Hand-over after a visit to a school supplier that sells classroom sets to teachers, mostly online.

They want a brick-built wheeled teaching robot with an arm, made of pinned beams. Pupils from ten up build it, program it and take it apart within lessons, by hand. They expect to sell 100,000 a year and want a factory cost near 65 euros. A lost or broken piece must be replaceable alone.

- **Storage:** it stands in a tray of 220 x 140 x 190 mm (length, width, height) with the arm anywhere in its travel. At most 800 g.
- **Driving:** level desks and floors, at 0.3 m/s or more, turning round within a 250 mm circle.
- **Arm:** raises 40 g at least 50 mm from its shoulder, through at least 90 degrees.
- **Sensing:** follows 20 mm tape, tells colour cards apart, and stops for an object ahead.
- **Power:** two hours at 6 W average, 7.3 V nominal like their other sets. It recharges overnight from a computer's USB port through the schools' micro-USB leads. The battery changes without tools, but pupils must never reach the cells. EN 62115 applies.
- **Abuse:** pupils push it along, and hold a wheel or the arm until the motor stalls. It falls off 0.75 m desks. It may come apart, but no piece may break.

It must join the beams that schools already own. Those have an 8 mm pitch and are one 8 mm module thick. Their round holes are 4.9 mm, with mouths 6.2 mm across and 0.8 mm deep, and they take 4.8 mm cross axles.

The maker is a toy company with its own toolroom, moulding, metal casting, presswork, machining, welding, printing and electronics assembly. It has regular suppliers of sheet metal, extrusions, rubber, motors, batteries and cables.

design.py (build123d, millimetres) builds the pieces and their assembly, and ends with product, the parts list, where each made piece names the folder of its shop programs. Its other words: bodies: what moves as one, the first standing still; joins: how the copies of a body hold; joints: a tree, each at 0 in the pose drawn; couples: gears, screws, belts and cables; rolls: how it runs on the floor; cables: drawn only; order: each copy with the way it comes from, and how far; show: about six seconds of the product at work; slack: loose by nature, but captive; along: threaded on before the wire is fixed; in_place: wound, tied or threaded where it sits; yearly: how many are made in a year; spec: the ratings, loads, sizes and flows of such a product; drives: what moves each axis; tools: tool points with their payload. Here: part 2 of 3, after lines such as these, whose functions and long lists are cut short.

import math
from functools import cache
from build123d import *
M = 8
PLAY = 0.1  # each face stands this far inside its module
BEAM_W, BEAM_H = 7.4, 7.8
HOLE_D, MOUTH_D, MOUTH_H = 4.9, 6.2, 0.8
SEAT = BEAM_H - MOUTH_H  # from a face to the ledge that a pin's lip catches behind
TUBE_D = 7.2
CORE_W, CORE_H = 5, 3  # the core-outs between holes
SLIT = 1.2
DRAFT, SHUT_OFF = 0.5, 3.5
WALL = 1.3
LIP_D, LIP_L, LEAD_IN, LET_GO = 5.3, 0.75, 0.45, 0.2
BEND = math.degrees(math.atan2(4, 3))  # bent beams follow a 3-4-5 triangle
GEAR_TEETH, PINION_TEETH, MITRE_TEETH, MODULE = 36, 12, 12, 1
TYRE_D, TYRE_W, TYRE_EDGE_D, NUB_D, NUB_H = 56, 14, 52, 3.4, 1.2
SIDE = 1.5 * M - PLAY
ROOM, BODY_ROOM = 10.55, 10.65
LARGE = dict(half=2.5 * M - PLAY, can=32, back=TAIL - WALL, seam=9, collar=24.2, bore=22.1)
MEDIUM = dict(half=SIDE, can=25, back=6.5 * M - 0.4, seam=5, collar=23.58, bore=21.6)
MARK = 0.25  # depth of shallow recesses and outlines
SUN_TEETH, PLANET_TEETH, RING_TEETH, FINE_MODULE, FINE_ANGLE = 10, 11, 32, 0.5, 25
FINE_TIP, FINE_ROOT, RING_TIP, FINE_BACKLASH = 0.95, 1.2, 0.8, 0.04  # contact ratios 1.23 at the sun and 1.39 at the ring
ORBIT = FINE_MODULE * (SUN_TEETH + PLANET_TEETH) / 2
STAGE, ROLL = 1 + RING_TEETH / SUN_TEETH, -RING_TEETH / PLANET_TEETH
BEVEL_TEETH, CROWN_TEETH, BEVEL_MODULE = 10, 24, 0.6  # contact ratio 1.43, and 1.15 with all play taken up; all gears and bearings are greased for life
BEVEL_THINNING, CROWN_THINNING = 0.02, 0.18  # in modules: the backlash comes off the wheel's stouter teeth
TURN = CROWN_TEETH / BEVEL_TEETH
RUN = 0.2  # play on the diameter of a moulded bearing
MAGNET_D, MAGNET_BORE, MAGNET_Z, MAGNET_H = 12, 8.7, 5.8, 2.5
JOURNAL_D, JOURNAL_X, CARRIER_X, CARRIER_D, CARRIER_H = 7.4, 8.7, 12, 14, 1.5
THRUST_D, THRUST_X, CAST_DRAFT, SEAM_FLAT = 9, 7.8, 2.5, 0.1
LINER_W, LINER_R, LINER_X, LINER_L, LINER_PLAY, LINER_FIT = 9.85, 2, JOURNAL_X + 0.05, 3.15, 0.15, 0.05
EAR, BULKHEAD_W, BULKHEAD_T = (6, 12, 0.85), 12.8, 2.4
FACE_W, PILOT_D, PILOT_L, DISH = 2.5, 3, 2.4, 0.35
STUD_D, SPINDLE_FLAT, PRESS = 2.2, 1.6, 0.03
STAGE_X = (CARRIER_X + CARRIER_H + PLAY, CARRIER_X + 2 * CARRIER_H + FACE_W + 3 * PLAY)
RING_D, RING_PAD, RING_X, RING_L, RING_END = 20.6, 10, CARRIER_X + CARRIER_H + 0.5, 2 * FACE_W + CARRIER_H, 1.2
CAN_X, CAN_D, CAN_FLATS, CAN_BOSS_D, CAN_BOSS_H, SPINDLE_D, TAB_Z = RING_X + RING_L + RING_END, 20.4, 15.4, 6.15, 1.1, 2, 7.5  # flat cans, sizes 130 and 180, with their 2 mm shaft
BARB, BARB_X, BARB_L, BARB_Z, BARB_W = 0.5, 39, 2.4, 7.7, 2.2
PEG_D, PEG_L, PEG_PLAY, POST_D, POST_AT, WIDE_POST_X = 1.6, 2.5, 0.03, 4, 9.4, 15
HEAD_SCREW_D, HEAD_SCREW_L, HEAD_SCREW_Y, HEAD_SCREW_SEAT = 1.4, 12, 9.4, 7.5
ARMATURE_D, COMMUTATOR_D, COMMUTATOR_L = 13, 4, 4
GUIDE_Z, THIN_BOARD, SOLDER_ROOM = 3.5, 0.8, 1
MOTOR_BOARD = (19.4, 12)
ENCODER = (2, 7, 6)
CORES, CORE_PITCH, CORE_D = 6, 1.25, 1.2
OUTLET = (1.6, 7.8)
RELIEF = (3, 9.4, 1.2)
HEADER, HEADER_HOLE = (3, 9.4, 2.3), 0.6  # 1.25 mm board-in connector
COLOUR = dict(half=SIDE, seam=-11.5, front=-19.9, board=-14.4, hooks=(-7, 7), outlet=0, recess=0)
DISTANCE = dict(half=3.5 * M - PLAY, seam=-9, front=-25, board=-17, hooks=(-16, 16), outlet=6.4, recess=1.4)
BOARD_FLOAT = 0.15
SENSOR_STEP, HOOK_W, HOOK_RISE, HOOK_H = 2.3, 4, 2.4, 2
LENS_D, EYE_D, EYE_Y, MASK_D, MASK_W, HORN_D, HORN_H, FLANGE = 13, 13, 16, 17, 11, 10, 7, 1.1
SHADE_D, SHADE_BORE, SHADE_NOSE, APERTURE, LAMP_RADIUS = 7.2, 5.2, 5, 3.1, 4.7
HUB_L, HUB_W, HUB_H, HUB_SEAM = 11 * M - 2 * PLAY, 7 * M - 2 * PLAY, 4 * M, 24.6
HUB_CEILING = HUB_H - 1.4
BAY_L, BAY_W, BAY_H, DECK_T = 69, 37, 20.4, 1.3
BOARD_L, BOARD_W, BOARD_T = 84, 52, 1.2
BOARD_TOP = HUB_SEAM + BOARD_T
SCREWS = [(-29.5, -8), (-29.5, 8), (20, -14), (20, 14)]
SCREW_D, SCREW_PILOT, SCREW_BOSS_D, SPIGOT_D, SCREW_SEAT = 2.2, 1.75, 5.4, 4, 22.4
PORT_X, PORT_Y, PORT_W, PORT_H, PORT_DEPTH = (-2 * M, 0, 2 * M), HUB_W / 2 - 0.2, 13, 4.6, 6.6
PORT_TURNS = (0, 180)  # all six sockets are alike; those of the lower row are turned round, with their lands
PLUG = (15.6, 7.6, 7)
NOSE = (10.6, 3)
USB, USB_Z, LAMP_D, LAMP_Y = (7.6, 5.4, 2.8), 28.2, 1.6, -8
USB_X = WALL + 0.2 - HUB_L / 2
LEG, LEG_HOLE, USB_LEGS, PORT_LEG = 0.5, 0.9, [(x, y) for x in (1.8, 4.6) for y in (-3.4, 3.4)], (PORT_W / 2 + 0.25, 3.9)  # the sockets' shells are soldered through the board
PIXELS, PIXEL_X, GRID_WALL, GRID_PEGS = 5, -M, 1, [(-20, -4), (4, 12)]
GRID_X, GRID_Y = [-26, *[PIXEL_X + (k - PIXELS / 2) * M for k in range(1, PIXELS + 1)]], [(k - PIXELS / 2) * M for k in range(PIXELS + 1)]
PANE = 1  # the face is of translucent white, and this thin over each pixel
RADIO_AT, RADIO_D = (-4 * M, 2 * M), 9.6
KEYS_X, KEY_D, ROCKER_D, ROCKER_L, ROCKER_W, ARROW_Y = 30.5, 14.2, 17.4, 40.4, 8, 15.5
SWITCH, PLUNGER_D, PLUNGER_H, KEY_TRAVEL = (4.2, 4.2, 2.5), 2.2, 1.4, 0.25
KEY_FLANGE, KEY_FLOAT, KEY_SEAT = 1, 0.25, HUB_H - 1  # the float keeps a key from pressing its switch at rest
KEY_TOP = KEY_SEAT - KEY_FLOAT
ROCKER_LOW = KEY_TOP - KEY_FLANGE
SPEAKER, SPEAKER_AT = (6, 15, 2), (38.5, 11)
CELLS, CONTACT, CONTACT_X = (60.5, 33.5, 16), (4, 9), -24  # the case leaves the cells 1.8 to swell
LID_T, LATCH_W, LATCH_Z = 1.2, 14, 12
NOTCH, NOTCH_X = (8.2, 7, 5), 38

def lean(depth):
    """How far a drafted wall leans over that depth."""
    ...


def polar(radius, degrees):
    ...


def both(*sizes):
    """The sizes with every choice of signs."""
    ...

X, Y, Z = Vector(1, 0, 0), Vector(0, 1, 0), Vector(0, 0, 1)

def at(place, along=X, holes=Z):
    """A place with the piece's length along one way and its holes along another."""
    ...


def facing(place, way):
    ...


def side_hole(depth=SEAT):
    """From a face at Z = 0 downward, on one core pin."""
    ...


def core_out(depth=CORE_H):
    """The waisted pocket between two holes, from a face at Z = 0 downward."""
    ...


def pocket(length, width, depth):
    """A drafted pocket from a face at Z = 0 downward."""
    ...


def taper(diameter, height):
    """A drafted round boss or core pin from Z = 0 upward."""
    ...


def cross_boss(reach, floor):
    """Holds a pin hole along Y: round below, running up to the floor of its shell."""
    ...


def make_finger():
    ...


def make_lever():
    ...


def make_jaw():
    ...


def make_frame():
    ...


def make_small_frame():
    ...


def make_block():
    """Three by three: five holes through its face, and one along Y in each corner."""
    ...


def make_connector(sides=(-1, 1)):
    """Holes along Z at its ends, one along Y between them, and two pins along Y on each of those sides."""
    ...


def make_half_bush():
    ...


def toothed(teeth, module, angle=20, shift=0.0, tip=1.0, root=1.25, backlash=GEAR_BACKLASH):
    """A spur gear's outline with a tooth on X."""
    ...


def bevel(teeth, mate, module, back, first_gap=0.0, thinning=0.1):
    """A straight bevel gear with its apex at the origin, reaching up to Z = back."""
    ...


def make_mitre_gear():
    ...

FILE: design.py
def make_liner():
    """Half of the bevel pinion's bearing, along Z. Its square back keys it in the head, its ear takes the thrust, and the teeth press the journal into its middle."""
    with BuildPart() as part:
        with BuildSketch():
            RectangleRounded(LINER_W, LINER_W, LINER_R)
        extrude(amount=LINER_L)
        Box(*EAR, align=(Align.CENTER, Align.CENTER, Align.MIN))
        Cylinder((JOURNAL_D + LINER_PLAY) / 2, 2 * LINER_L, mode=Mode.SUBTRACT)
        split(bisect_by=Plane.ZX)
    return part.part


def fine(teeth):
    return toothed(teeth, FINE_MODULE, FINE_ANGLE, 0, FINE_TIP, FINE_ROOT, FINE_BACKLASH)


def make_bevel_carrier():
    """Bevel pinion, thrust collar, journal and planet carrier in one casting."""
    back = CARRIER_X + CARRIER_H
    with BuildPart() as part:
        add(bevel(BEVEL_TEETH, CROWN_TEETH, BEVEL_MODULE, THRUST_X, 0, BEVEL_THINNING))
        with BuildSketch(Plane.XZ):
            Polygon((0, THRUST_X), (THRUST_D / 2 - 0.05, THRUST_X), (THRUST_D / 2, JOURNAL_X - 0.05), (JOURNAL_D / 2, JOURNAL_X), (JOURNAL_D / 2, CARRIER_X),
                    (CARRIER_D / 2, CARRIER_X + 0.2), (CARRIER_D / 2 - PLAY / 2, back), (0, back), align=None)
        revolve(axis=Axis.Z)
        with BuildSketch(Plane.XY.offset(JOURNAL_X)):
            for side in (-1, 1):
                Polygon(*[(side * (JOURNAL_D / 2 + x), y) for x, y in ((-SEAM_FLAT, 0), (-2 * SEAM_FLAT, -2), (1, 0), (-2 * SEAM_FLAT, 2))][::side], align=None)
            Circle(JOURNAL_D / 2, mode=Mode.INTERSECT)
        extrude(amount=CARRIER_X - JOURNAL_X, mode=Mode.SUBTRACT)  # two flats keep the die's seams off the liner, and hold grease
        with BuildSketch(Plane.XY.offset(back)):
            with PolarLocations(ORBIT, 3):
                Circle(STUD_D / 2 + 0.03)
        extrude(amount=FACE_W, taper=CAST_DRAFT / 2)
        with BuildSketch(Plane.XY.offset(back)):
            Circle(PILOT_D / 2 + RUN)
        extrude(amount=JOURNAL_X - back, taper=CAST_DRAFT, mode=Mode.SUBTRACT)
    return part.part


def make_sun_carrier():
    plate = FACE_W + PLAY
    with BuildPart() as part:
        extrude(fine(SUN_TEETH), amount=plate)
        Cylinder(PILOT_D / 2, PILOT_L, align=(Align.CENTER, Align.CENTER, Align.MAX))
        with Locations((0, 0, plate + CARRIER_H / 2)):
            Cylinder(CARRIER_D / 2, CARRIER_H)
            Cylinder((SPINDLE_D + RUN) / 2, CARRIER_H, mode=Mode.SUBTRACT)
        with BuildSketch(Plane.XY.offset(plate + CARRIER_H)):
            with PolarLocations(ORBIT, 3):
                Circle(STUD_D / 2)
        extrude(amount=FACE_W)
    return part.part


def spindle_end(grip=0.0):
    """The D-cut end of the DC motor's spindle."""
    with BuildSketch() as section:
        Circle((SPINDLE_D - grip) / 2)
        with Locations((SPINDLE_FLAT - SPINDLE_D / 2 - grip / 2, 0)):
            Rectangle(SPINDLE_D, SPINDLE_D, align=(Align.MIN, Align.CENTER), mode=Mode.SUBTRACT)
    return section.sketch


def dished(teeth):
    """A fine gear with one face sunk inside the roots, so that the stub of its gate rubs on nothing."""
    root = FINE_MODULE * (teeth / 2 - FINE_ROOT)
    with BuildPart() as part:
        extrude(fine(teeth), amount=FACE_W)
        with Locations((0, 0, FACE_W - DISH / 2)):
            Cone(root - 0.25, root - 0.1, DISH, mode=Mode.SUBTRACT)
    return part.part


def make_sun():
    with BuildPart() as part:
        add(dished(SUN_TEETH))
        extrude(spindle_end(PRESS), amount=FACE_W, mode=Mode.SUBTRACT)
    return part.part


def make_planet():
    with BuildPart() as part:
        add(dished(PLANET_TEETH))
        Cylinder((STUD_D + RUN) / 2, 2 * FACE_W, mode=Mode.SUBTRACT)
    return part.part


def make_ring_gear():
    with BuildPart() as part:
        with BuildSketch():
            Circle(RING_D / 2)
            Rectangle(2 * ROOM - PLAY, RING_PAD)  # two flats key it in the head
        extrude(amount=RING_L + RING_END, taper=DRAFT)
        with BuildSketch():
            add(toothed(RING_TEETH, FINE_MODULE, FINE_ANGLE, 0, FINE_ROOT, RING_TIP, -FINE_BACKLASH))
        extrude(amount=RING_L, mode=Mode.SUBTRACT)
        Cylinder((CAN_BOSS_D + PLAY) / 2, 3 * RING_L, mode=Mode.SUBTRACT)
    return part.part


def make_relief():
    """Crimped on the flat cable. It bears on the inside of the outlet, at Z = 0, and is bonded there against a push."""
    with BuildPart() as part:
        with BuildSketch():
            RectangleRounded(*RELIEF[:2], 0.6)
            Rectangle(CORE_D, (CORES - 1) * CORE_PITCH + CORE_D, mode=Mode.SUBTRACT)
        extrude(amount=-RELIEF[2])
    return part.part


def make_header():
    """Crimped on the flat cable, whose cores run straight into the motor board's holes. The body's end wall stands behind it and takes a pull."""
    with BuildPart() as part:
        with BuildSketch():
            RectangleRounded(*HEADER[:2], 0.6)
            Rectangle(CORE_D, (CORES - 1) * CORE_PITCH + CORE_D, mode=Mode.SUBTRACT)
        extrude(amount=HEADER[2])
    return part.part


def make_magnet():
    with BuildPart() as part:
        Cylinder(MAGNET_D / 2, MAGNET_H, align=(Align.CENTER, Align.CENTER, Align.MIN))
        Cylinder(MAGNET_BORE / 2, 2 * MAGNET_H, mode=Mode.SUBTRACT)
    return part.part


def make_encoder():
    with BuildPart() as part:
        Box(*ENCODER, align=(Align.CENTER, Align.CENTER, Align.MAX))
    return part.part


def make_can(length):
    """A flat-sided DC motor with two solder tabs; its front face is at Z = 0."""
    with BuildPart() as part:
        with BuildSketch():
            Circle(CAN_D / 2)
            Rectangle(CAN_D, CAN_FLATS, mode=Mode.INTERSECT)
        extrude(amount=length)
        with Locations((0, 0, length / 2)):
            Cylinder(CAN_BOSS_D / 2, length + 2 * CAN_BOSS_H)
        with Locations(*[(x, 0, length) for x in (-TAB_Z, TAB_Z)]):
            Cylinder(0.45, CAN_BOSS_H + SOLDER_ROOM + THIN_BOARD + 0.4, align=(Align.CENTER, Align.CENTER, Align.MIN))
        with Locations((0, 0, length / 2)):
            Cylinder(ARMATURE_D / 2 + 0.3, length - 2, mode=Mode.SUBTRACT)
            Cylinder((SPINDLE_D + PLAY / 2) / 2, length + 2 * CAN_BOSS_H, mode=Mode.SUBTRACT)
    return part.part


def make_rotor(length):
    """Spindle, three-pole armature and commutator."""
    out = CAN_X - STAGE_X[1] + CARRIER_H - 0.1
    with BuildPart() as part:
        with BuildSketch(Plane.XY.offset(-out)):
            add(spindle_end())
        extrude(amount=out)
        with Locations((0, 0, -CAN_BOSS_H)):
            Cylinder(SPINDLE_D / 2, length + 1.5 * CAN_BOSS_H, align=(Align.CENTER, Align.CENTER, Align.MIN))
        with Locations((0, 0, length / 2)):
            Cylinder(COMMUTATOR_D / 2, length - 2 - PLAY)
        with BuildSketch(Plane.XY.offset(2.5)):
            Circle(ARMATURE_D / 2)
            with PolarLocations(ARMATURE_D / 2, 3):
                Rectangle(ARMATURE_D / 2, 1.5, mode=Mode.SUBTRACT)
        extrude(amount=length - COMMUTATOR_L - 4)
    return part.part


def core_places():
    return [(k - (CORES - 1) / 2) * CORE_PITCH for k in range(CORES)]


def make_motor_board():
    with BuildPart() as part:
        with BuildSketch():
            RectangleRounded(*MOTOR_BOARD, 1)
            with Locations(*both(TAB_Z, 0)):
                Circle(0.55, mode=Mode.SUBTRACT)
            with Locations(*[(0, y) for y in core_places()]):
                Circle(HEADER_HOLE / 2, mode=Mode.SUBTRACT)
        extrude(amount=THIN_BOARD)
    return part.part


# Sensors
def sensor_split(size, end):
    """Seen along Y: one shell's side of the stepped seam, as far as Z = end."""
    seam = size["seam"]
    return [(-2 * M, end), (2 * M, end), (2 * M, seam), (M, seam), (M - SENSOR_STEP + 0.3, seam + SENSOR_STEP), (SENSOR_STEP - 0.3 - M, seam + SENSOR_STEP), (-M, seam), (-2 * M, seam)]


def hook_places(size):
    return [(x, y, size["seam"] + HOOK_RISE + HOOK_H / 2) for x in (-SIDE, SIDE) for y in size["hooks"]]


def sensor_room(size, start, end):
    """The hollow of one shell, opening at start, with rounded corners at end."""
    with BuildPart() as room:
        with BuildSketch(Plane.XY.offset(start)):
            Rectangle(2 * BODY_ROOM, 2 * (size["half"] - SIDE + BODY_ROOM))
        extrude(amount=end - start, taper=DRAFT)
        fillet(room.edges().filter_by(Axis.Y).group_by(Axis.Z)[-1 if end > start else 0], BEAM_H / 2 - WALL)
    return room.part


def back_room(size):
    """Full height over the pin holes, and lower under a recess between them."""
    ceiling = BEAM_H / 2 - WALL
    with BuildPart() as room:
        add(sensor_room(size, size["seam"], ceiling))
        if size["recess"]:
            with BuildSketch(Plane.XZ):
                with Locations((0, ceiling)):
                    Rectangle(4 * M, BEAM_H)
                with Locations((0, ceiling - size["recess"])):
                    RectangleRounded(2 * BODY_ROOM, 2 * M, BEAM_H / 2 - WALL, align=(Align.CENTER, Align.MAX), mode=Mode.SUBTRACT)
            extrude(amount=size["half"] - M - PLAY, both=True, mode=Mode.SUBTRACT)
    return room.part


def sensor_back(size):
    half, top = size["half"], BEAM_H / 2
    ceiling = top - size["recess"] - WALL
    with BuildPart() as part:
        with BuildSketch(Plane.XZ):
            with Locations((0, top)):
                RectangleRounded(2 * SIDE, 4 * M, BEAM_H / 2, align=(Align.CENTER, Align.MAX))
            Polygon(*sensor_split(size, M)[::-1], align=None, mode=Mode.INTERSECT)
        extrude(amount=half, both=True)
        if size["recess"]:
            with BuildSketch(Plane.XZ):
                with Locations((0, top)):
                    Rectangle(4 * M, BEAM_H + 2 * size["recess"], align=(Align.CENTER, Align.CENTER))
                with Locations((0, top - size["recess"])):
                    RectangleRounded(2 * SIDE, 4 * M, BEAM_H / 2, align=(Align.CENTER, Align.MAX), mode=Mode.SUBTRACT)
            extrude(amount=half - M - WALL, both=True, mode=Mode.SUBTRACT)
        add(back_room(size), mode=Mode.SUBTRACT)
        with BuildPart() as bosses:
            with Locations(*[at((x, y, 0), X * y) for x, y in both(M, half - 0.4)]):
                add(cross_boss(SEAT - 0.4, top - 0.5))
            with BuildSketch(Plane.XZ):
                with Locations((0, top - 0.3)):
                    RectangleRounded(2 * SIDE - 0.6, 4 * M, BEAM_H / 2 - 0.3, align=(Align.CENTER, Align.MAX))
            extrude(amount=half, both=True, mode=Mode.INTERSECT)
        with Locations(*[(0, y, top - WALL + PLAY) for y in (3.3 - half, half - 3.3)]):
            add(pocket(1.6, 2, top - WALL + PLAY - size["board"] - THIN_BOARD - BOARD_FLOAT))  # keeps the board down
        with Locations(*[facing((x, y, 0), Y * y) for x, y in both(M, half)]):
            add(side_hole(SEAT + PLAY), mode=Mode.SUBTRACT)
        with Locations(*both(0, half, 0)):
            Box(M + 0.6, 0.7, CORE_W, mode=Mode.SUBTRACT)
        if size["recess"]:
            with Locations(*[(0, y, top) for y in (-3 * M + 1, 3 * M - 1)]):
                Cylinder(HOLE_D / 2, 0.6, mode=Mode.SUBTRACT)
            with BuildSketch(Plane.XY.offset(top - size["recess"] - MARK)):
                with Locations((size["outlet"], 0)):
                    SlotOverall(OUTLET[1] + 3.4, OUTLET[0] + 1.8, rotation=90)
            extrude(amount=2 * MARK)  # a rim round the cable
        with Locations((size["outlet"], 0, ceiling)):
            Box(*OUTLET, M, mode=Mode.SUBTRACT)
        with Locations(*hook_places(size)):
            Box(2 * WALL + 1, HOOK_W + 0.4, HOOK_H + 0.2, mode=Mode.SUBTRACT)
    return part.part


def mask_outline(grow=0.0):
    with BuildSketch() as outline:
        Rectangle(MASK_W + 2 * grow, 2 * EYE_Y)
        with Locations(*both(0, EYE_Y)):
            Circle(MASK_D / 2 + grow)
    return outline.sketch


def sensor_front(size):
    half, front, seam = size["half"], size["front"], size["seam"]
    outer = BODY_ROOM - 0.15
    with BuildPart() as part:
        with BuildSketch(Plane.XZ):
            with Locations((0, front)):
                RectangleRounded(2 * SIDE, 4 * M, BEAM_H / 2, align=(Align.CENTER, Align.MIN))
            Polygon(*sensor_split(size, -4 * M), align=None, mode=Mode.INTERSECT)
        extrude(amount=half, both=True)
        add(sensor_room(size, seam + SENSOR_STEP, front + WALL), mode=Mode.SUBTRACT)
        for x, y, z in hook_places(size):
            side, low = math.copysign(1, x), z - HOOK_H / 2
            hook = [(outer - 1.22, front + WALL - 0.3), (outer - 0.8, front + WALL + 0.6), (outer + 0.5, front + 3), (outer + 0.5, seam), (outer, seam), (outer, low),
                    (outer + BARB, low), (outer + BARB, low + 0.5), (outer, low + HOOK_H), (outer - 0.98, low + HOOK_H)]
            with BuildPart():
                with BuildSketch(Plane.XZ.offset(-y)):
                    Polygon(*[(side * r, h) for r, h in hook][::int(side)], align=None)
                extrude(amount=HOOK_W, both=True)
                with Locations(at((x, y, front), X, -Z)):
                    add(pocket(M, HOOK_W + 2 * lean(z - front), z + HOOK_H - front), mode=Mode.INTERSECT)
        with BuildSketch(Plane.XY.offset(front)):
            if size is COLOUR:
                Circle(LENS_D / 2 + PLAY / 2)
            else:
                add(mask_outline(-FLANGE + PLAY))
        extrude(amount=WALL + PLAY, mode=Mode.SUBTRACT)
    return part.part


def make_colour_back():
    return sensor_back(COLOUR)


def make_colour_front():
    return sensor_front(COLOUR)


def make_distance_back():
    return sensor_back(DISTANCE)


def make_distance_front():
    return sensor_front(DISTANCE)


def make_lens():
    front, board = COLOUR["front"], COLOUR["board"]
    with BuildPart() as part:
        with BuildSketch(Plane.XZ):
            Polygon((0, front + 0.2), (LENS_D / 2, front + 0.2), (LENS_D / 2, front + WALL), (LENS_D / 2 + FLANGE, front + WALL), (LENS_D / 2 + FLANGE - PLAY, board),
                    (LENS_D / 2 - 0.2, board), (LENS_D / 2 - 0.4, front + WALL + 1.2), (LENS_D / 2 - 1.4, front + WALL + 0.3), (0, front + WALL + 0.3), align=None)
        revolve(axis=Axis.Z)
        with Locations((0, 0, front)):
            Cylinder(SHADE_NOSE / 2 + PLAY, M, mode=Mode.SUBTRACT)
    return part.part


def make_light_tube():
    """Opaque, from the board through the lens: the detector in it sees the floor, and neither the lamps nor their glare in the lens."""
    face, seat, board = COLOUR["front"] + 0.2, COLOUR["front"] + WALL + 0.3, COLOUR["board"]
    with BuildPart() as part:
        with BuildSketch(Plane.XZ):
            Polygon((APERTURE / 2, face), (SHADE_NOSE / 2, face), (SHADE_NOSE / 2, seat), (SHADE_D / 2 - 0.5, seat), (SHADE_D / 2, board), (SHADE_BORE / 2, board),
                    (SHADE_BORE / 2 - 0.4, seat + 1), (APERTURE / 2, seat + 0.4), align=None)
        revolve(axis=Axis.Z)
    return part.part


def make_mask():
    front = DISTANCE["front"]
    with BuildPart() as part:
        with BuildSketch(Plane.XY.offset(front)):
            add(mask_outline(-FLANGE))
        extrude(amount=WALL)
        with BuildSketch(Plane.XY.offset(front + WALL)):
            add(mask_outline(-0.4))
        extrude(amount=FLANGE)
        with Locations(*[(0, y, front) for y in (-EYE_Y, EYE_Y)]):
            Cylinder((EYE_D + PLAY) / 2 - 0.3, M, mode=Mode.SUBTRACT)
    return part.part


def make_light_ring():
    front, board = DISTANCE["front"], DISTANCE["board"]
    step = front + WALL + FLANGE
    with BuildPart() as part:
        with BuildSketch(Plane.XZ):
            Polygon((HORN_D / 2 + PLAY, front + 0.3), (EYE_D / 2 - 0.3, front + 0.3), (EYE_D / 2 - 0.3, step), (EYE_D / 2 + 0.5, step), (EYE_D / 2 + 0.4, board), (HORN_D / 2 + 0.2, board), align=None)
        revolve(axis=Axis.Z)
    return part.part


def make_transducer():
    with BuildPart() as part:
        Cylinder(HORN_D / 2, HORN_H, align=(Align.CENTER, Align.CENTER, Align.MAX))
        with Locations((0, 0, -HORN_H)):
            Cylinder(HORN_D / 2 - 1, 2, mode=Mode.SUBTRACT)
    return part.part


def sensor_board_size(size):
    return 2 * BODY_ROOM - 3, 2 * (size["half"] - SIDE + BODY_ROOM) - 0.5


def sensor_board(size):
    with BuildPart() as part:
        with BuildSketch():
            RectangleRounded(*sensor_board_size(size), 1)
        extrude(amount=THIN_BOARD)
    return part.part


def make_colour_board():
    return sensor_board(COLOUR)


def make_distance_board():
    return sensor_board(DISTANCE)


# Hub
HUB_ROWS = [*[at((x, y, 1.5 * M), Z, X * x) for x, y in both(HUB_L / 2, 2 * M)], *[at((x, y, 1.5 * M), Z, Y * y) for x, y in both(4 * M, HUB_W / 2)]]
HUB_BACK_HOLES = both(5 * M, 3 * M) + both(5 * M, M)
BOARD_POSTS = [*both(0, 17), (12, -17), (12, 17), (31, 0)]


def latch_pockets():
    with BuildPart() as tool:
        with BuildSketch(Plane.XY.offset(HUB_SEAM - 1)):
            with Locations(*both(BAY_L / 2, 0)):
                Rectangle(4.6, LATCH_W + 1.4)
        extrude(amount=LATCH_Z + 1 - HUB_SEAM, taper=SHUT_OFF)
        with Locations((0, 0, HUB_SEAM - 1)):
            add(pocket(BAY_L + 3, BAY_W, HUB_SEAM), mode=Mode.INTERSECT)
    return tool.part.solids()


def hub_lip_rooms():
    """Behind each row of holes: a notch in the bay's wall, and above the bay a slot."""
    ledge, rooms = SEAT - PLAY, []
    for row in HUB_ROWS:
        way = Plane(row).z_dir
        for width, top in ((M / 2, BAY_H), (SLIT + 0.5, HUB_SEAM - 1)):
            middle = row.position - way * (ledge + width / 2)
            rooms.append(at((middle.X, middle.Y, PLAY), way, -Z) * pocket(width, LIP_D + 0.8, top - PLAY))
    return rooms


def make_hub_base():
    deck, shelf = BAY_H + DECK_T, HUB_SEAM - 1
    with BuildPart() as part:
        with BuildSketch(Plane.XY.offset(PLAY)):
            RectangleRounded(HUB_L, HUB_W, BEAM_H / 2)
        extrude(amount=HUB_SEAM - PLAY)
        # the bay
        with Locations(at((0, 0, PLAY), X, -Z)):
            add(pocket(BAY_L, BAY_W, BAY_H - PLAY), mode=Mode.SUBTRACT)
        with BuildSketch(Plane.XY.offset(shelf)):
            RectangleRounded(HUB_L - 2, HUB_W - 2, BEAM_H / 2 - 1)
        extrude(amount=1, mode=Mode.SUBTRACT)
        with Locations((0, 0, shelf)):
            add(pocket(BAY_L, BAY_W + 0.2, shelf - deck), mode=Mode.SUBTRACT)
            with Locations(*[(x, y) for x in (-19, 0, 19) for y in (-23.2, 23.2)]):
                add(pocket(17.8, 6.8, shelf - WALL - PLAY), mode=Mode.SUBTRACT)
            with Locations(*both(39.2, 0)):
                add(pocket(6.8, 7.6, shelf - WALL - PLAY - NOTCH[2]), mode=Mode.SUBTRACT)
            with Locations((CONTACT_X, 0)):
                add(pocket(CONTACT[0] + 1, CONTACT[1] + 1, shelf - BAY_H + 0.5), mode=Mode.SUBTRACT)
        add(latch_pockets(), mode=Mode.SUBTRACT)
        with Locations(*[at((x, 0, PLAY), X, -Z) for x in (-NOTCH_X, NOTCH_X)]):
            add(pocket(*NOTCH), mode=Mode.SUBTRACT)  # a fingernail gets under the battery's lips
        with Locations(*[at((x, y, shelf), X, -Z) for x, y in HUB_BACK_HOLES]):
            add(taper(LIP_D + 0.4, shelf - SEAT - PLAY), mode=Mode.SUBTRACT)
        with Locations(*[facing((x, y, PLAY), -Z) for x, y in HUB_BACK_HOLES]):
            add(side_hole(SEAT + PLAY), mode=Mode.SUBTRACT)
        with Locations(*[(x, y, deck) for x, y in SCREWS]):
            Cylinder(SCREW_BOSS_D / 2 + 0.7, HUB_SEAM - deck, align=(Align.CENTER, Align.CENTER, Align.MIN))
        with Locations(*[(x, y, deck) for x, y in BOARD_POSTS]):
            Cylinder(0.8, HUB_SEAM - deck, align=(Align.CENTER, Align.CENTER, Align.MIN))
        with Locations(*[(x, y, BAY_H) for x, y in SCREWS]):
            Cylinder(2.25, SCREW_SEAT - BAY_H, align=(Align.CENTER, Align.CENTER, Align.MIN), mode=Mode.SUBTRACT)
            Cylinder(SCREW_D / 2 + 0.15, 2 * M, mode=Mode.SUBTRACT)
        with Locations(*[(x, y, HUB_SEAM) for x, y in SCREWS]):
            Cylinder((SPIGOT_D + 3 * PLAY) / 2, 1.6, mode=Mode.SUBTRACT)
        with BuildSketch(*[Plane(row) for row in HUB_ROWS]):
            SlotCenterToCenter(2 * M, BEAM_W + 0.8)
            SlotCenterToCenter(2 * M, BEAM_W - 0.2, mode=Mode.SUBTRACT)
        extrude(amount=-MARK, mode=Mode.SUBTRACT)
        with Locations(*[row * Pos(k * M, 0) for row in HUB_ROWS for k in (-1, 0, 1)]):
            add(side_hole(SEAT + 2 * PLAY), mode=Mode.SUBTRACT)
        for room in hub_lip_rooms():
            add(room, mode=Mode.SUBTRACT)
        with Locations(*[row * Pos(k * M / 2, 0) for row in HUB_ROWS for k in (-1, 1)]):
            add(core_out(), mode=Mode.SUBTRACT)
        with BuildSketch(Plane.XY.offset(M)):
            with Locations(*both(HUB_L / 2, HUB_W / 2)):
                Rectangle(BEAM_H * 1.8, BEAM_H * 1.8)
            RectangleRounded(HUB_L - 0.8, HUB_W - 0.8, BEAM_H / 2 - 0.4, mode=Mode.SUBTRACT)
        extrude(amount=SLIT / 2, both=True, mode=Mode.SUBTRACT)
    return part.part


def rocker_outline(grow=0.0):
    with BuildSketch() as outline:
        SlotOverall(ROCKER_L + 2 * grow, ROCKER_W + 2 * grow, rotation=90)
        Circle(ROCKER_D / 2 + grow)
    return outline.sketch


def charging_windows():
    with BuildPart() as tool:
        with BuildSketch(Plane((-HUB_L / 2, 0, USB_Z), x_dir=Y, z_dir=X)):
            RectangleRounded(USB[0] + 0.4, USB[2] + 0.3, 0.9)  # micro USB type B
            with Locations((LAMP_Y, 0)):
                Circle(LAMP_D / 2)
        extrude(amount=2)
    return tool.part


def corner_steps():
    """The seam steps up round each corner."""
    with BuildPart() as tool:
        with BuildSketch(Plane.XY.offset(HUB_SEAM)):
            with Locations(*both(HUB_L / 2, HUB_W / 2)):
                Rectangle(BEAM_H * 1.8, BEAM_H * 1.8)
        extrude(amount=MOUTH_H, taper=SHUT_OFF)
        with BuildSketch(Plane.XY.offset(HUB_SEAM)):
            RectangleRounded(HUB_L - 2 * MARK, HUB_W - 2 * MARK, BEAM_H / 2 - MARK)
        extrude(amount=MOUTH_H, mode=Mode.SUBTRACT)
    return tool.part.solids()


def pixel_cells(wall):
    """The rooms between the light grid's ribs."""
    with BuildSketch() as cells:
        for x0, x1 in zip(GRID_X, GRID_X[1:]):
            with Locations(((x0 + x1) / 2, 0)):
                with GridLocations(M, M, 1, PIXELS):
                    Rectangle(x1 - x0 - wall, M - wall)
    return cells.sketch


def make_hub_top():
    with BuildPart() as part:
        with BuildSketch(Plane.XY.offset(HUB_SEAM)):
            RectangleRounded(HUB_L, HUB_W, BEAM_H / 2)
        extrude(amount=HUB_H - HUB_SEAM, taper=DRAFT)
        fillet(part.edges().group_by(Axis.Z)[-1], 0.3)
        with Locations(*[(x, y, HUB_H) for x, y in both(5 * M, 3 * M)]):
            Cylinder(MOUTH_D / 2 + 0.4, MARK)  # rims round the corner holes
        add(corner_steps(), mode=Mode.SUBTRACT)
        with BuildSketch(Plane.XY.offset(HUB_SEAM)):
            RectangleRounded(HUB_L - 2 * WALL, HUB_W - 2 * WALL, BEAM_H / 2 - WALL)
            with Locations(*both(5 * M, 3 * M)):
                Circle(TUBE_D / 2, mode=Mode.SUBTRACT)
        extrude(amount=HUB_CEILING - HUB_SEAM, taper=DRAFT, mode=Mode.SUBTRACT)
        with Locations(*[(x, y, HUB_H) for x, y in both(5 * M, 3 * M)]):
            add(side_hole(HUB_H - HUB_SEAM), mode=Mode.SUBTRACT)
        with Locations(*[(x, y, HUB_SEAM) for x, y in both(5 * M, 3 * M)]):
            add(taper(LIP_D + 0.2, HUB_H - HUB_SEAM - SEAT), mode=Mode.SUBTRACT)
        with BuildSketch(Plane.XY.offset(HUB_CEILING)):
            add(pixel_cells(GRID_WALL + PLAY))
        extrude(amount=HUB_H - PANE - HUB_CEILING, mode=Mode.SUBTRACT)
        with BuildPart() as cradle:  # backs the charging socket above, behind and on both sides
            with Locations((USB_X + WALL + PLAY + USB[1] / 2, 0, HUB_CEILING)):
                add(pocket(USB[1], USB[0] + 2 * (WALL + PLAY), HUB_CEILING - USB_Z + 0.6))
            with Locations((USB_X + PLAY, 0, USB_Z + USB[2] / 2 + PLAY)):
                Box(2 * USB[1], USB[0] + 2 * PLAY, M, align=(Align.CENTER, Align.CENTER, Align.MAX), mode=Mode.SUBTRACT)
        with Locations(*[(x, y, BOARD_TOP) for x, y in SCREWS]):
            Cone(SCREW_BOSS_D / 2 - 0.3, SCREW_BOSS_D / 2 - 0.2, HUB_CEILING - BOARD_TOP, align=(Align.CENTER, Align.CENTER, Align.MIN))
            Cylinder(SPIGOT_D / 2, BOARD_T + 0.7, align=(Align.CENTER, Align.CENTER, Align.MAX))
        with Locations(*[(x, y, HUB_CEILING - M) for x, y in SCREWS]):
            add(taper(SCREW_PILOT + PLAY, M), mode=Mode.SUBTRACT)
        with Locations(*[at((x, y, HUB_SEAM), X, -Z) for x in PORT_X for y in (-HUB_W / 2, HUB_W / 2)]):
            add(pocket(PORT_W + 0.4, 4, BOARD_T + PORT_H + PLAY), mode=Mode.SUBTRACT)
        add(charging_windows(), mode=Mode.SUBTRACT)
        with Locations(*[at((HUB_L / 2, SPEAKER_AT[1] + k * 3, HUB_SEAM), X, -Z) for k in range(-2, 3)]):
            add(pocket(4, SLIT + 0.4, 5.2), mode=Mode.SUBTRACT)  # sound slots
        with BuildSketch(Plane.XY.offset(HUB_CEILING)):
            with Locations(RADIO_AT):
                Circle(RADIO_D / 2 + PLAY)
            with Locations((KEYS_X, 0)):
                add(rocker_outline(0.2))
        extrude(amount=HUB_H - HUB_CEILING, mode=Mode.SUBTRACT)
        with BuildSketch(Plane.XY.offset(HUB_CEILING)):
            with Locations(RADIO_AT):
                Circle(RADIO_D / 2 + 0.8)
            with Locations((KEYS_X, 0)):
                add(rocker_outline(1.1))
        extrude(amount=KEY_SEAT - HUB_CEILING, mode=Mode.SUBTRACT)  # seats of the keys' flanges
        with Locations(*[(-3 * M, y, HUB_H) for y in (-3 * M, 3 * M)]):
            Cylinder(0.5, 0.6, mode=Mode.SUBTRACT)
    return part.part


def pixel_places():
    return [(PIXEL_X + (i - PIXELS // 2) * M, (k - PIXELS // 2) * M) for k in range(PIXELS) for i in range(PIXELS)]


def make_light_grid():
    wall = GRID_WALL + PLAY
    with BuildPart() as part:
        with BuildSketch(Plane.XY.offset(BOARD_TOP)):
            with Locations(((GRID_X[0] + GRID_X[-1]) / 2, 0)):
                Rectangle(GRID_X[-1] - GRID_X[0] + wall, PIXELS * M + wall)
            add(pixel_cells(wall), mode=Mode.SUBTRACT)
            with Locations(*GRID_PEGS):
                Circle(PEG_D / 2 + 0.4)
        extrude(amount=HUB_CEILING - BOARD_TOP - PLAY / 2, taper=DRAFT)
        with Locations(*[(x, y, BOARD_TOP) for x, y in GRID_PEGS]):
            Cylinder(PEG_D / 2, BOARD_T, align=(Align.CENTER, Align.CENTER, Align.MAX))
    return part.part


def button(diameter, crown, flange_top):
    """A round key with a flange under the shell and a stem that stands on its switch."""
    r, foot = diameter / 2, BOARD_TOP + SWITCH[2]
    with BuildPart() as part:
        with BuildSketch(Plane.XZ):
            with BuildLine():
                top = TangentArc((0, HUB_H), (r, HUB_H - crown), tangent=(1, 0))
                Polyline(top @ 1, (r, flange_top), (r + 0.5, flange_top), (r + 0.5, flange_top - KEY_FLANGE), (r - 1.2, flange_top - KEY_FLANGE), (r - 1.3, HUB_H - crown - 1.2),
                         (1.1, HUB_H - 1.5), (1, foot), (0, foot), top @ 0)
            make_face()
        revolve(axis=Axis.Z)
    return part.part


def make_radio_button():
    return button(RADIO_D, 0.15, KEY_TOP)


def make_centre_button():
    return button(KEY_D, 0.9, ROCKER_LOW - KEY_TRAVEL)


def make_rocker():
    """The left and right keys, joined by the dished ring round the centre button."""
    low = ROCKER_LOW
    with BuildPart() as part:
        with BuildSketch(Plane.XY.offset(low)):
            add(rocker_outline(0.8))
        extrude(amount=KEY_FLANGE)
        with BuildSketch(Plane.XY.offset(low + KEY_FLANGE)):
            add(rocker_outline())
        extrude(amount=HUB_H - low - KEY_FLANGE)
        with BuildSketch(Plane.XZ):
            Polygon((0, low), (KEY_D / 2 + PLAY, low), (KEY_D / 2 + PLAY, HUB_H - 1.1), (ROCKER_D / 2 - 0.4, HUB_H), (0, HUB_H), align=None)
        revolve(axis=Axis.Z, mode=Mode.SUBTRACT)
        with Locations(*[(0, y, low) for y in (-ARROW_Y, ARROW_Y)]):
            Cylinder(1, low - BOARD_TOP - SWITCH[2], align=(Align.CENTER, Align.CENTER, Align.MAX))
    return part.part


CORNER_CUT = (5 * M - TUBE_D / 2 - 0.4, 3 * M - TUBE_D / 2 - 0.4)


def hub_board_outline():
    (x, y), long, wide = CORNER_CUT, BOARD_L / 2, BOARD_W / 2
    quarter = [(long, y), (x + 1, y), (x, y + 1), (x, wide)]
    upper = quarter + [(-u, v) for u, v in reversed(quarter)]
    return upper + [(u, -v) for u, v in reversed(upper)]


def make_hub_board():
    with BuildPart() as part:
        with BuildSketch():
            Polygon(*hub_board_outline(), align=None)
            with Locations(*SCREWS):
                Circle(SPIGOT_D / 2 + PLAY, mode=Mode.SUBTRACT)
            with Locations(*GRID_PEGS):
                Circle(PEG_D / 2 + PLAY / 2, mode=Mode.SUBTRACT)
            with Locations(*[(USB_X + x, y) for x, y in USB_LEGS], *[(x + u, v) for x in PORT_X for u, v in both(PORT_LEG[0], PORT_Y - PORT_LEG[1])]):
                Circle(LEG_HOLE / 2, mode=Mode.SUBTRACT)
        extrude(amount=BOARD_T)
    return part.part


CASE_L, CASE_W, CASE_TOP, CASE_WALL = BAY_L - 0.3, BAY_W - 0.3, BAY_H - PLAY, 1.1
BOX_L, LATCH_ROOT, CASE_RIM, TONGUE_H = 64, 3, CASE_TOP - LID_T, 0.8
RIM_L, RIM_W = (size - 2 * lean(CASE_RIM - PLAY) for size in (BOX_L, CASE_W))

def make_battery_case():
    """A closed box for the cells; the two latches stand outside it, on its foot."""
    with BuildPart() as part:
        with Locations(at((0, 0, PLAY), X, -Z)):
            add(pocket(CASE_L, LATCH_W, LATCH_Z + 3 - PLAY))
        with Locations((0, 0, LATCH_Z + 3)):
            add(pocket(CASE_L - 2 * (CASE_WALL + lean(LATCH_Z + 3)), CASE_W, LATCH_Z + 3 - LATCH_ROOT), mode=Mode.SUBTRACT)
        with Locations(at((0, 0, PLAY), X, -Z)):
            add(pocket(CASE_L, CASE_W, LID_T))
            add(pocket(BOX_L, CASE_W, CASE_RIM - PLAY))
        with Locations((0, 0, CASE_RIM)):
            add(pocket(RIM_L - 2 * CASE_WALL, RIM_W - 2 * CASE_WALL, CASE_RIM - WALL), mode=Mode.SUBTRACT)
        with BuildSketch(Plane.XZ):
            for side in (-1, 1):
                wall = CASE_L / 2 - 0.4
                Polygon(*[(side * x, z) for x, z in ((wall, LATCH_Z - 0.5), (wall + 1, LATCH_Z + 0.7), (wall + 1, LATCH_Z + 0.9), (wall, LATCH_Z + 2.9))][::side], align=None)
        extrude(amount=LATCH_W / 2 - 0.5, both=True)  # ramped both ways: the two latches let go at about 20 N
        with Locations(*[(x, 0, PLAY) for x in (-CASE_L / 2 - 0.5, CASE_L / 2 + 0.5)]):
            Box(2.4, NOTCH[1] - 1, LID_T, align=(Align.CENTER, Align.CENTER, Align.MIN))  # lips to pull it by
    return part.part


def make_battery_lid():
    """It is welded onto the case's rim, and a tongue locates it."""
    length, width = RIM_L - 2 * CASE_WALL - PLAY, RIM_W - 2 * CASE_WALL - PLAY
    with BuildPart() as part:
        with Locations(at((0, 0, CASE_RIM), X, -Z)):
            add(pocket(RIM_L, RIM_W, LID_T))
        with BuildSketch(Plane.XY.offset(CASE_RIM)):
            RectangleRounded(length, width, 0.6)
            Rectangle(length - 2, width - 2, mode=Mode.SUBTRACT)
        extrude(amount=-TONGUE_H, taper=SHUT_OFF)
        with Locations((CONTACT_X, 0, CASE_TOP)):
            Box(CONTACT[0] + 1, CONTACT[1] + 1, 3 * LID_T, mode=Mode.SUBTRACT)
    return part.part


def make_cells():
    with BuildPart() as part:
        with BuildSketch(Plane.YZ):
            with Locations((0, WALL + CELLS[2] / 2)):
                RectangleRounded(CELLS[1], CELLS[2], 3)
        extrude(amount=CELLS[0] / 2, both=True)
        with Locations((CONTACT_X, 0, BAY_H - 0.2)):
            Box(*CONTACT, BAY_H - CELLS[2], align=(Align.CENTER, Align.CENTER, Align.MAX))
        with Locations((CONTACT_X, 0, CASE_RIM - PLAY)):
            Box(CONTACT[0] + 4, CONTACT[1] + 4, THIN_BOARD, align=(Align.CENTER, Align.CENTER, Align.MAX))  # the terminal's board closes the lid's window
    return part.part


def block(length, width, height):
    with BuildPart() as part:
        Box(length, width, height, align=(Align.CENTER, Align.CENTER, Align.MIN))
    return part.part


def make_switch():
    with BuildPart() as part:
        add(block(*SWITCH[:2], SWITCH[2] - 0.5))
        with Locations((0, 0, SWITCH[2] - PLUNGER_H - KEY_TRAVEL)):
            Cylinder((PLUNGER_D + PLAY) / 2, SWITCH[2], align=(Align.CENTER, Align.CENTER, Align.MIN), mode=Mode.SUBTRACT)
    return part.part


def make_plunger():
    with BuildPart() as part:
        with Locations((0, 0, SWITCH[2])):
            Cylinder(PLUNGER_D / 2, PLUNGER_H, align=(Align.CENTER, Align.CENTER, Align.MAX))
    return part.part


def make_socket():
    """Six-way port; its mouth is at Y = 0 and faces +Y."""
    with BuildPart() as part:
        Box(PORT_W, PORT_DEPTH, PORT_H, align=(Align.CENTER, Align.MAX, Align.CENTER))
        Box(NOSE[0] - PRESS, 2 * (PORT_DEPTH - 0.8), NOSE[1] - PRESS, mode=Mode.SUBTRACT)
        with Locations((3, 0, NOSE[1] / 2)):
            Box(1.2, 2 * (PORT_DEPTH - 0.8), 0.8, mode=Mode.SUBTRACT)
        with Locations(*[(x, -PORT_LEG[1], 0) for x in (-PORT_LEG[0], PORT_LEG[0])]):
            Box(LEG, LEG, PORT_H / 2 + BOARD_T, align=(Align.CENTER, Align.CENTER, Align.MAX))
    return part.part


def make_plug():
    with BuildPart() as part:
        with Locations((0, PLAY, 0)):
            Box(*PLUG, align=(Align.CENTER, Align.MIN, Align.CENTER))
        fillet(part.edges().filter_by(Axis.Y), 0.8)
        with Locations(*[(0, PLUG[1] / 2 - 1, z) for z in (-PLUG[2] / 2, PLUG[2] / 2)]):
            Box(PLUG[0] - 6, PLUG[1] - 2, 1.2, mode=Mode.SUBTRACT)
        with Locations(*[(x, PLUG[1] / 2, z) for x, z in both(PLUG[0] / 2 - 1.7, PLUG[2] / 2)]):
            Box(0.7, PLUG[1] + 1, 0.8, mode=Mode.SUBTRACT)
        with Locations((0, PLAY, 0)):
            Box(NOSE[0], PORT_DEPTH - 0.9, NOSE[1], align=(Align.CENTER, Align.MAX, Align.CENTER))
            with Locations((3, 0, NOSE[1] / 2)):
                Box(1, PORT_DEPTH - 0.9, 0.6, align=(Align.CENTER, Align.MAX, Align.CENTER))  # its key
    return part.part


def make_usb_socket():
    """Micro USB type B on a stand-off; its mouth is at X = 0 and faces -X."""
    with BuildPart() as part:
        with BuildSketch(Plane.YZ):
            RectangleRounded(USB[0], USB[2], 0.8)
            with Locations((0, BOARD_TOP - USB_Z)):
                Rectangle(USB[0] - 2, 1.5, align=(Align.CENTER, Align.MIN))
        extrude(amount=USB[1])
        with Locations(*USB_LEGS):
            Box(LEG, LEG, USB_Z - HUB_SEAM, align=(Align.CENTER, Align.CENTER, Align.MAX))
        with BuildSketch(Plane.YZ):
            RectangleRounded(6.9, 1.85, 0.6)
            Rectangle(5, 0.6, mode=Mode.SUBTRACT)
        extrude(amount=3.5, mode=Mode.SUBTRACT)
    return part.part


def make_head_screw():
    """Tapping screw 1.4 x 12."""
    with BuildPart() as part:
        with BuildSketch(Plane.XZ):
            Polygon((0, -HEAD_SCREW_L), (0.15, -HEAD_SCREW_L), (HEAD_SCREW_D / 2, 1.12 - HEAD_SCREW_L), (HEAD_SCREW_D / 2, 0), (1.33, 0), (1.33, 0.67), (0.9, 1.16), (0, 1.16), align=None)
        revolve(axis=Axis.Z)
    return part.part


def make_screw():
    """Tapping screw 2.2 x 6.5."""
    with BuildPart() as part:
        with BuildSketch(Plane.XZ):
            Polygon((0, -6.5), (0.2, -6.5), (SCREW_D / 2, -4.74), (SCREW_D / 2, 0), (2.1, 0), (2.1, 1.06), (1.4, 1.83), (0, 1.83), align=None)
        revolve(axis=Axis.Z)
    return part.part


# Where things stand. Holes lie on the 8 mm grid: x runs to the rear from the tower's middle
AXIS_X, AXIS_Z, MOTOR_Y, WHEEL_Y = -4 * M, TYRE_D / 2, 4 * M, 7 * M
DECK_Z, TOWER_Z, TOP_Z, PIVOT_Z = 6.5 * M, 8.5 * M, 10.5 * M, 13.5 * M
BAR_X, BAR_Y = 3 * M, 5 * M  # the middle lines of the large frames' bars
SPACER_Z, RISER_Z = TOP_Z + M, TOP_Z + 2 * M
COUNTER_X = AXIS_X + MODULE * (GEAR_TEETH + PINION_TEETH) / 2
PANEL_X, POST_X, CARRIER_BEAM_X = -9 * M, -11 * M, 4 * M
TIE_Z, HANGER_X, CASTOR_X = AXIS_Z - 2 * M, 2 * M, BAR_X
SPOKE_TURN, ARM_LEAN, SENSOR_TILT = 20, 28, 33
ARM_RANGE = [-15, 90]
SIDES = (-1, 1)

HUB = at((4.5 * M, 0, 7.5 * M), Y, X)
PORTS = [HUB * Rot(0, 0, turn) * Pos(x * way, HUB_W / 2, BOARD_TOP + PORT_H / 2) for turn, way in zip(PORT_TURNS, (1, -1)) for x in PORT_X]
COLOUR_SENSORS = [Pos(POST_X, s * 6 * M, AXIS_Z) for s in SIDES]
DISTANCE_SENSOR = Pos(POST_X - M, 0, DECK_Z) * Rot(0, 90 - SENSOR_TILT, 0) * Pos(-M, 0, 0)


def turned(x, y, z, degrees):
    """On a cross axle along y, turned from the rear upward."""
    return at((x, y, z), X, -Y) * Rot(0, 0, degrees)


# The teeth of each pair stand in mesh
GEAR_TURN = 90 + ARM_LEAN
PINION_TURN = (180 - (GEAR_TURN - 180) * GEAR_TEETH / PINION_TEETH + 180 / PINION_TEETH) % (360 / PINION_TEETH)
MOTORS = [at((AXIS_X, -MOTOR_Y, AXIS_Z), X, -Y), at((AXIS_X, MOTOR_Y, AXIS_Z), X, Y), at((2 * M, MOTOR_Y, PIVOT_Z), -Y, X)]
MOTOR_SIZES = [LARGE, LARGE, MEDIUM]
OUTPUT_TURNS = [-SPOKE_TURN, SPOKE_TURN, 180 / MITRE_TEETH - PINION_TURN]
OUTPUTS = [motor * Rot(0, 0, turn) for motor, turn in zip(MOTORS, OUTPUT_TURNS)]
WHEELS = [output * Pos(0, 0, WHEEL_Y - MOTOR_Y) for output in OUTPUTS[:2]]


def axial(motor, x, degrees=0.0):
    """On the long axis of that motor."""
    return MOTORS[motor] * Pos(x, 0, 0) * Rot(0, 90, 0) * Rot(0, 0, degrees)


def train_turn(motor, stage):
    """Stage 0 is the bevel carrier, 1 the sun carrier and 2 the rotor."""
    return OUTPUT_TURNS[motor] * TURN * STAGE**stage


def planet_place(motor, stage, degrees):
    """Rolled that far round the ring."""
    return axial(motor, STAGE_X[stage], degrees) * Pos(ORBIT, 0) * Rot(0, 0, ROLL * degrees)


ORBITS = [(stage, planet_place(k, stage, train_turn(k, stage) + 120 * n)) for k in range(3) for stage in (0, 1) for n in range(3)]
BOARD_X = [CAN_X + size["can"] + CAN_BOSS_H + SOLDER_ROOM for size in MOTOR_SIZES]
OUTLETS = [place * Pos(size["outlet"], 0, BEAM_H / 2 - size["recess"] - WALL) for place, size in zip((*COLOUR_SENSORS, DISTANCE_SENSOR), (COLOUR, COLOUR, DISTANCE))]
ENCODER_X = -MAGNET_D / 2 - 0.5 - ENCODER[0] / 2

# The arm: X runs up the fingers from their bend, Y across, Z forward
ARM = turned(AXIS_X, 0, PIVOT_Z, GEAR_TURN) * Pos(2 * M, 0) * Rot(0, 0, -BEND) * Rot(-90, 0, 0)
FINGER_Y, KNUCKLE_Y = (-4 * M, -2 * M, 2 * M), 3 * M
LEVER_ROOT, LINK_ROOT = Vector(2 * M, BAR_Y), Vector(M, 2 * M)
LEVER_SPAN, ROOT_SPAN = math.hypot(4 * M, 2 * M), (LEVER_ROOT - LINK_ROOT).length
LEVER_TURN = math.degrees(math.atan2(2, 4) - math.atan2(1, 3) + math.acos((LEVER_SPAN**2 + ROOT_SPAN**2 - (2 * M) ** 2) / (2 * LEVER_SPAN * ROOT_SPAN)))


def lever(side):
    way = Vector(*polar(1, side * (90 + LEVER_TURN)))
    return at(Vector(LEVER_ROOT.X, side * LEVER_ROOT.Y, M) - way * 4 * M, way, Z * side)


LEVER_MIDDLE, LEVER_END = ((lever(1) * Pos(0, k * M)).position for k in (1, 2))
JAW_X = (4 * M, -2 * M)


def on_arm(x, y, z):
    return (ARM * Pos(x, y, z)).position


UP, FORWARD = on_arm(1, 0, 0) - on_arm(0, 0, 0), on_arm(0, 0, 1) - on_arm(0, 0, 0)


def heads(k):
    """The head halves of a drive motor, with the y of their pin holes."""
    return [(f"Large head-{k + 1}", SIDES[k] * 5 * M), (f"Large head back-{k + 1}", SIDES[k] * 3 * M)]


# Every pin by the step in which it goes in: its collar, the way its (long) end points, and what it joins, in that order
PINS = {
    "tie": [((0, s * 2 * M, TIE_Z + 4), Z, f"Side connector-{k + 1}", "Black beam 5-1") for k, s in enumerate(SIDES)],
    "hangers": [((BAR_X - 4, s * 2 * M, DECK_Z), X, f"Yellow beam 5-{k + 1}", "Frame-1") for k, s in enumerate(SIDES)],
    "brace": [((BAR_X - 4, s * 2 * M, AXIS_Z + M), X, f"Yellow beam 5-{k + 1}", "Yellow beam 5-3") for k, s in enumerate(SIDES)],
    "motors": [((-BAR_X, heads(k)[1][1], DECK_Z - 4), Z, heads(k)[1][0], "Frame-1") for k in (0, 1)],
    "strut": [((0, s * M, AXIS_Z - 4), Z, "Black beam 5-1", "Side connector-9") for s in SIDES],  # a strut to the tie braces the castor's leg
    "deck": [((-M, s * BAR_Y, DECK_Z + 4), Z, "Frame-1", f"Block-{k + 1}") for k, s in enumerate(SIDES)],
    "nose": [((PANEL_X + 12, s * 2 * M, DECK_Z), X, "Panel-1", "Grey beam 11-1") for s in SIDES],
    "panel": [((x, s * y, DECK_Z - 4), Z, f"Block-{k + 5}", "Panel-1") for k, s in enumerate(SIDES) for x, y in ((PANEL_X + M, 4 * M), (PANEL_X, 3 * M))],
    "posts": [((POST_X + 4, s * BAR_Y, DECK_Z - M), X, f"Side connector-{k + 3}", f"Block-{k + 5}") for k, s in enumerate(SIDES)],
    "bumper": [((POST_X - M, s * 4 * M, AXIS_Z + 4), Z, f"Side connector-{k + 5}", "Bumper-1") for k, s in enumerate(SIDES)],
    "left ear": [((POST_X - M, -3.5 * M, DECK_Z), Y, "Black beam 2-1", "Distance back-1")],
    "right ear": [((POST_X - M, 3.5 * M, DECK_Z), Y, "Distance back-1", "Black beam 2-2")],
    "tower": [((-M, -BAR_Y, TOP_Z - 4), Z, "Block-1", "Frame-2"),
              *[((BAR_X, s * y, TOP_Z - 4), Z, f"Block-{k + 3}", "Frame-2") for k, s in enumerate(SIDES) for y in (3 * M, BAR_Y)]],
    "top": [*[((BAR_X, s * M, TOP_Z + 4), Z, "Frame-2", "Black beam 10-1") for s in SIDES],
            *[((-BAR_X, y, TOP_Z + 4), Z, "Frame-2", "Small frame-1") for y in (-3 * M, -M)],
            ((-BAR_X, 3 * M, TOP_Z + 4), Z, "Frame-2", "Small frame-2"), ((0, 4 * M, TOP_Z + 4), Z, "Side connector-8", "Small frame-2")],
    # The tee's stem ties the countershaft down by a pin in shear, to a frame that lies under the arm motor and on a shelf
    "stem": [((COUNTER_X, 1.5 * M, SPACER_Z), Y, "Tee beam-1", "Small frame-2")],
    "spacers": [*[((x, -BAR_Y, SPACER_Z + 4), Z, "Grey beam 3-1", "Azure beam 7-1") for x in (-2 * M, -M)],
                ((BAR_X, -BAR_Y, SPACER_Z + 4), Z, "Black beam 10-1", "Azure beam 7-1"),
                *[((x, y, SPACER_Z + 4), Z, "Small frame-1", riser) for x, riser in ((-2 * M, "Black beam 3-1"), (0, "Grey beam 3-2")) for y in (-3 * M, -M)],
                *[((x, y, SPACER_Z + 4), Z, under, over) for x, y, under, over in (
                    (BAR_X, -3 * M, "Black beam 10-1", "Medium body-1"), (M, -3 * M, "Small frame-1", "Medium body-1"),
                    (BAR_X, 3 * M, "Black beam 10-1", "Medium head-1"), (M, 3 * M, "Small frame-2", "Medium head back-1"),
                    (BAR_X, BAR_Y, "Azure beam 7-2", "Medium head-1"), (M, BAR_Y, "Azure beam 7-2", "Medium head back-1"))]],
    "risers": [((x, -2 * M, RISER_Z + 4), Z, riser, "Connector-1") for x, riser in ((-2 * M, "Black beam 3-1"), (0, "Grey beam 3-2"))],
    "clip": [((M, -3 * M, PIVOT_Z + 12), Z, "Medium body-1", "Cable clip-1")],
    "rear": [((BAR_X + 4, s * 4 * M, z), X, f"Frame-{k + 1}", f"Magenta beam 11-{k + 4}") for k, z in enumerate((DECK_Z, TOP_Z)) for s in SIDES],
    "hub": [((CARRIER_BEAM_X + 4, s * BAR_Y, z), X, f"Magenta beam 11-{k + 4}", "Hub base-1") for k, z in enumerate((DECK_Z, TOP_Z)) for s in SIDES],
    **{name: [((OUTPUTS[k] * Pos(0, s * M, 2.5 * M)).position, Y, f"Disc-{k + 1}", f"Wheel-{k + 1}") for s in SIDES] for k, name in enumerate(("left wheel", "right wheel"))},
    "third finger": [(on_arm(x, KNUCKLE_Y - 4, 0), Y, "Finger-3", "Connector-3") for x in (0, 2 * M)],
    "far knuckle": [(on_arm(M, KNUCKLE_Y, 4), FORWARD, "Connector-3", "Azure beam 13-1")],
    "cross beam": [(on_arm(M, y, 12), FORWARD, "Azure beam 13-1", over) for y, over in ((-BAR_Y, "Connector-4"), (-M, "Black block-1"), (LINK_ROOT.Y, "Azure beam 3-1"), (BAR_Y, "Connector-5"))],
    "link": [(on_arm(LEVER_END.X, LEVER_END.Y, 12), FORWARD, "White lever-1", "Azure beam 3-1")],
    "lime": [(on_arm(2 * M, -4 * M, 20), FORWARD, "Grey beam 3-4", "Lime beam 3-1")],
}
BLUE_PINS = {"castor": [((BAR_X - 4, s * 2 * M, AXIS_Z - M), X, f"Yellow beam 5-{k + 1}", f"Castor half-{k + 1}") for k, s in enumerate(SIDES)]}
LONG_PINS = {
    "castor": [((BAR_X - 4, s * 2 * M, AXIS_Z), -X, f"Castor half-{k + 1}", f"Yellow beam 5-{k + 1}", "Black beam 5-2") for k, s in enumerate(SIDES)],
    "motors": [*[((-BAR_X, heads(k)[0][1], DECK_Z - 4), Z, heads(k)[0][0], "Frame-1", f"Block-{k + 1}") for k in (0, 1)],
               *[((BAR_X, s * y, DECK_Z - 4), Z, f"Large body-{k + 1}", "Frame-1", f"Block-{k + 3}") for k, s in enumerate(SIDES) for y in (3 * M, BAR_Y)]],
    "first deck beams": [((-BAR_X - 4, s * 4 * M, DECK_Z), -X, "Frame-1", "Magenta beam 11-1", "Magenta beam 11-2") for s in SIDES],
    "last deck beams": [((-5.5 * M, s * 3 * M, DECK_Z), -X, "Magenta beam 11-2", "Magenta beam 11-3", "Grey beam 11-1") for s in SIDES],
    "colour sensors": [((POST_X + M, s * 4 * M, DECK_Z - 12), -Z, f"Block-{k + 5}", "Black beam 9-1", f"Side connector-{k + 5}") for k, s in enumerate(SIDES)],
    "tower": [((-BAR_X, -BAR_Y, TOP_Z - 4), Z, "Block-1", "Frame-2", "Grey beam 3-1"), *[((x, BAR_Y, TOP_Z - 4), Z, "Block-2", "Frame-2", "Azure beam 7-2") for x in (-BAR_X, -M)]],
    "spacers": [((x, 2 * M, SPACER_Z + 4), Z, "Small frame-2", "Grey beam 3-3", "Side connector-7") for x in (-2 * M, 0)],
    "rear": [((BAR_X + 4, s * BAR_Y, TOWER_Z), X, f"Block-{k + 3}", "Yellow beam 11-1", "Hub base-1") for k, s in enumerate(SIDES)],
    "fingers": [(on_arm(x, -KNUCKLE_Y - 4, 0), Y, "Finger-1", "Connector-2", "Finger-2") for x in (0, 2 * M)],
    "near knuckle": [(on_arm(M, -KNUCKLE_Y, 4), FORWARD, "Connector-2", "Azure beam 13-1", "Black block-1")],
    "cross beam": [(on_arm(M, -4 * M, 12), FORWARD, "Azure beam 13-1", "Grey beam 3-4", "Lime beam 3-1")],
    **{name: [(on_arm(M + s * 12, y, 2 * M), UP * s, "Black block-1", f"Black beam 3-{k + 2}", f"Jaw-{k + 1}") for y in (-3 * M, -M)] for k, (name, s) in enumerate((("upper jaw", 1), ("lower jaw", -1)))},
}
PIN_KINDS = {"Pin": PINS, "Blue pin": BLUE_PINS, "Long pin": LONG_PINS}


def pin_places(table):
    return [facing(place, way) * Rot(0, -90, 0) for rows in table.values() for place, way, *_ in rows]


def pin_rows():
    """Each pin's step, name and the copies that it joins."""
    for kind, table in PIN_KINDS.items():
        rows = [(step, row[2:]) for step, listed in table.items() for row in listed]
        yield from ((step, f"{kind}-{k + 1}", joined) for k, (step, joined) in enumerate(rows))


def pins(*steps):
    return [name for step, name, _ in pin_rows() if step in steps]


if __name__ == "__main__":
    frame_7x11, small_frame, corner_block, finger, jaw, bent_lever = make_frame(), make_small_frame(), make_block(), make_finger(), make_jaw(), make_lever()
    connector, side_connector, half_bush, mitre = make_connector(), make_connector((1,)), make_half_bush(), make_mitre_gear()
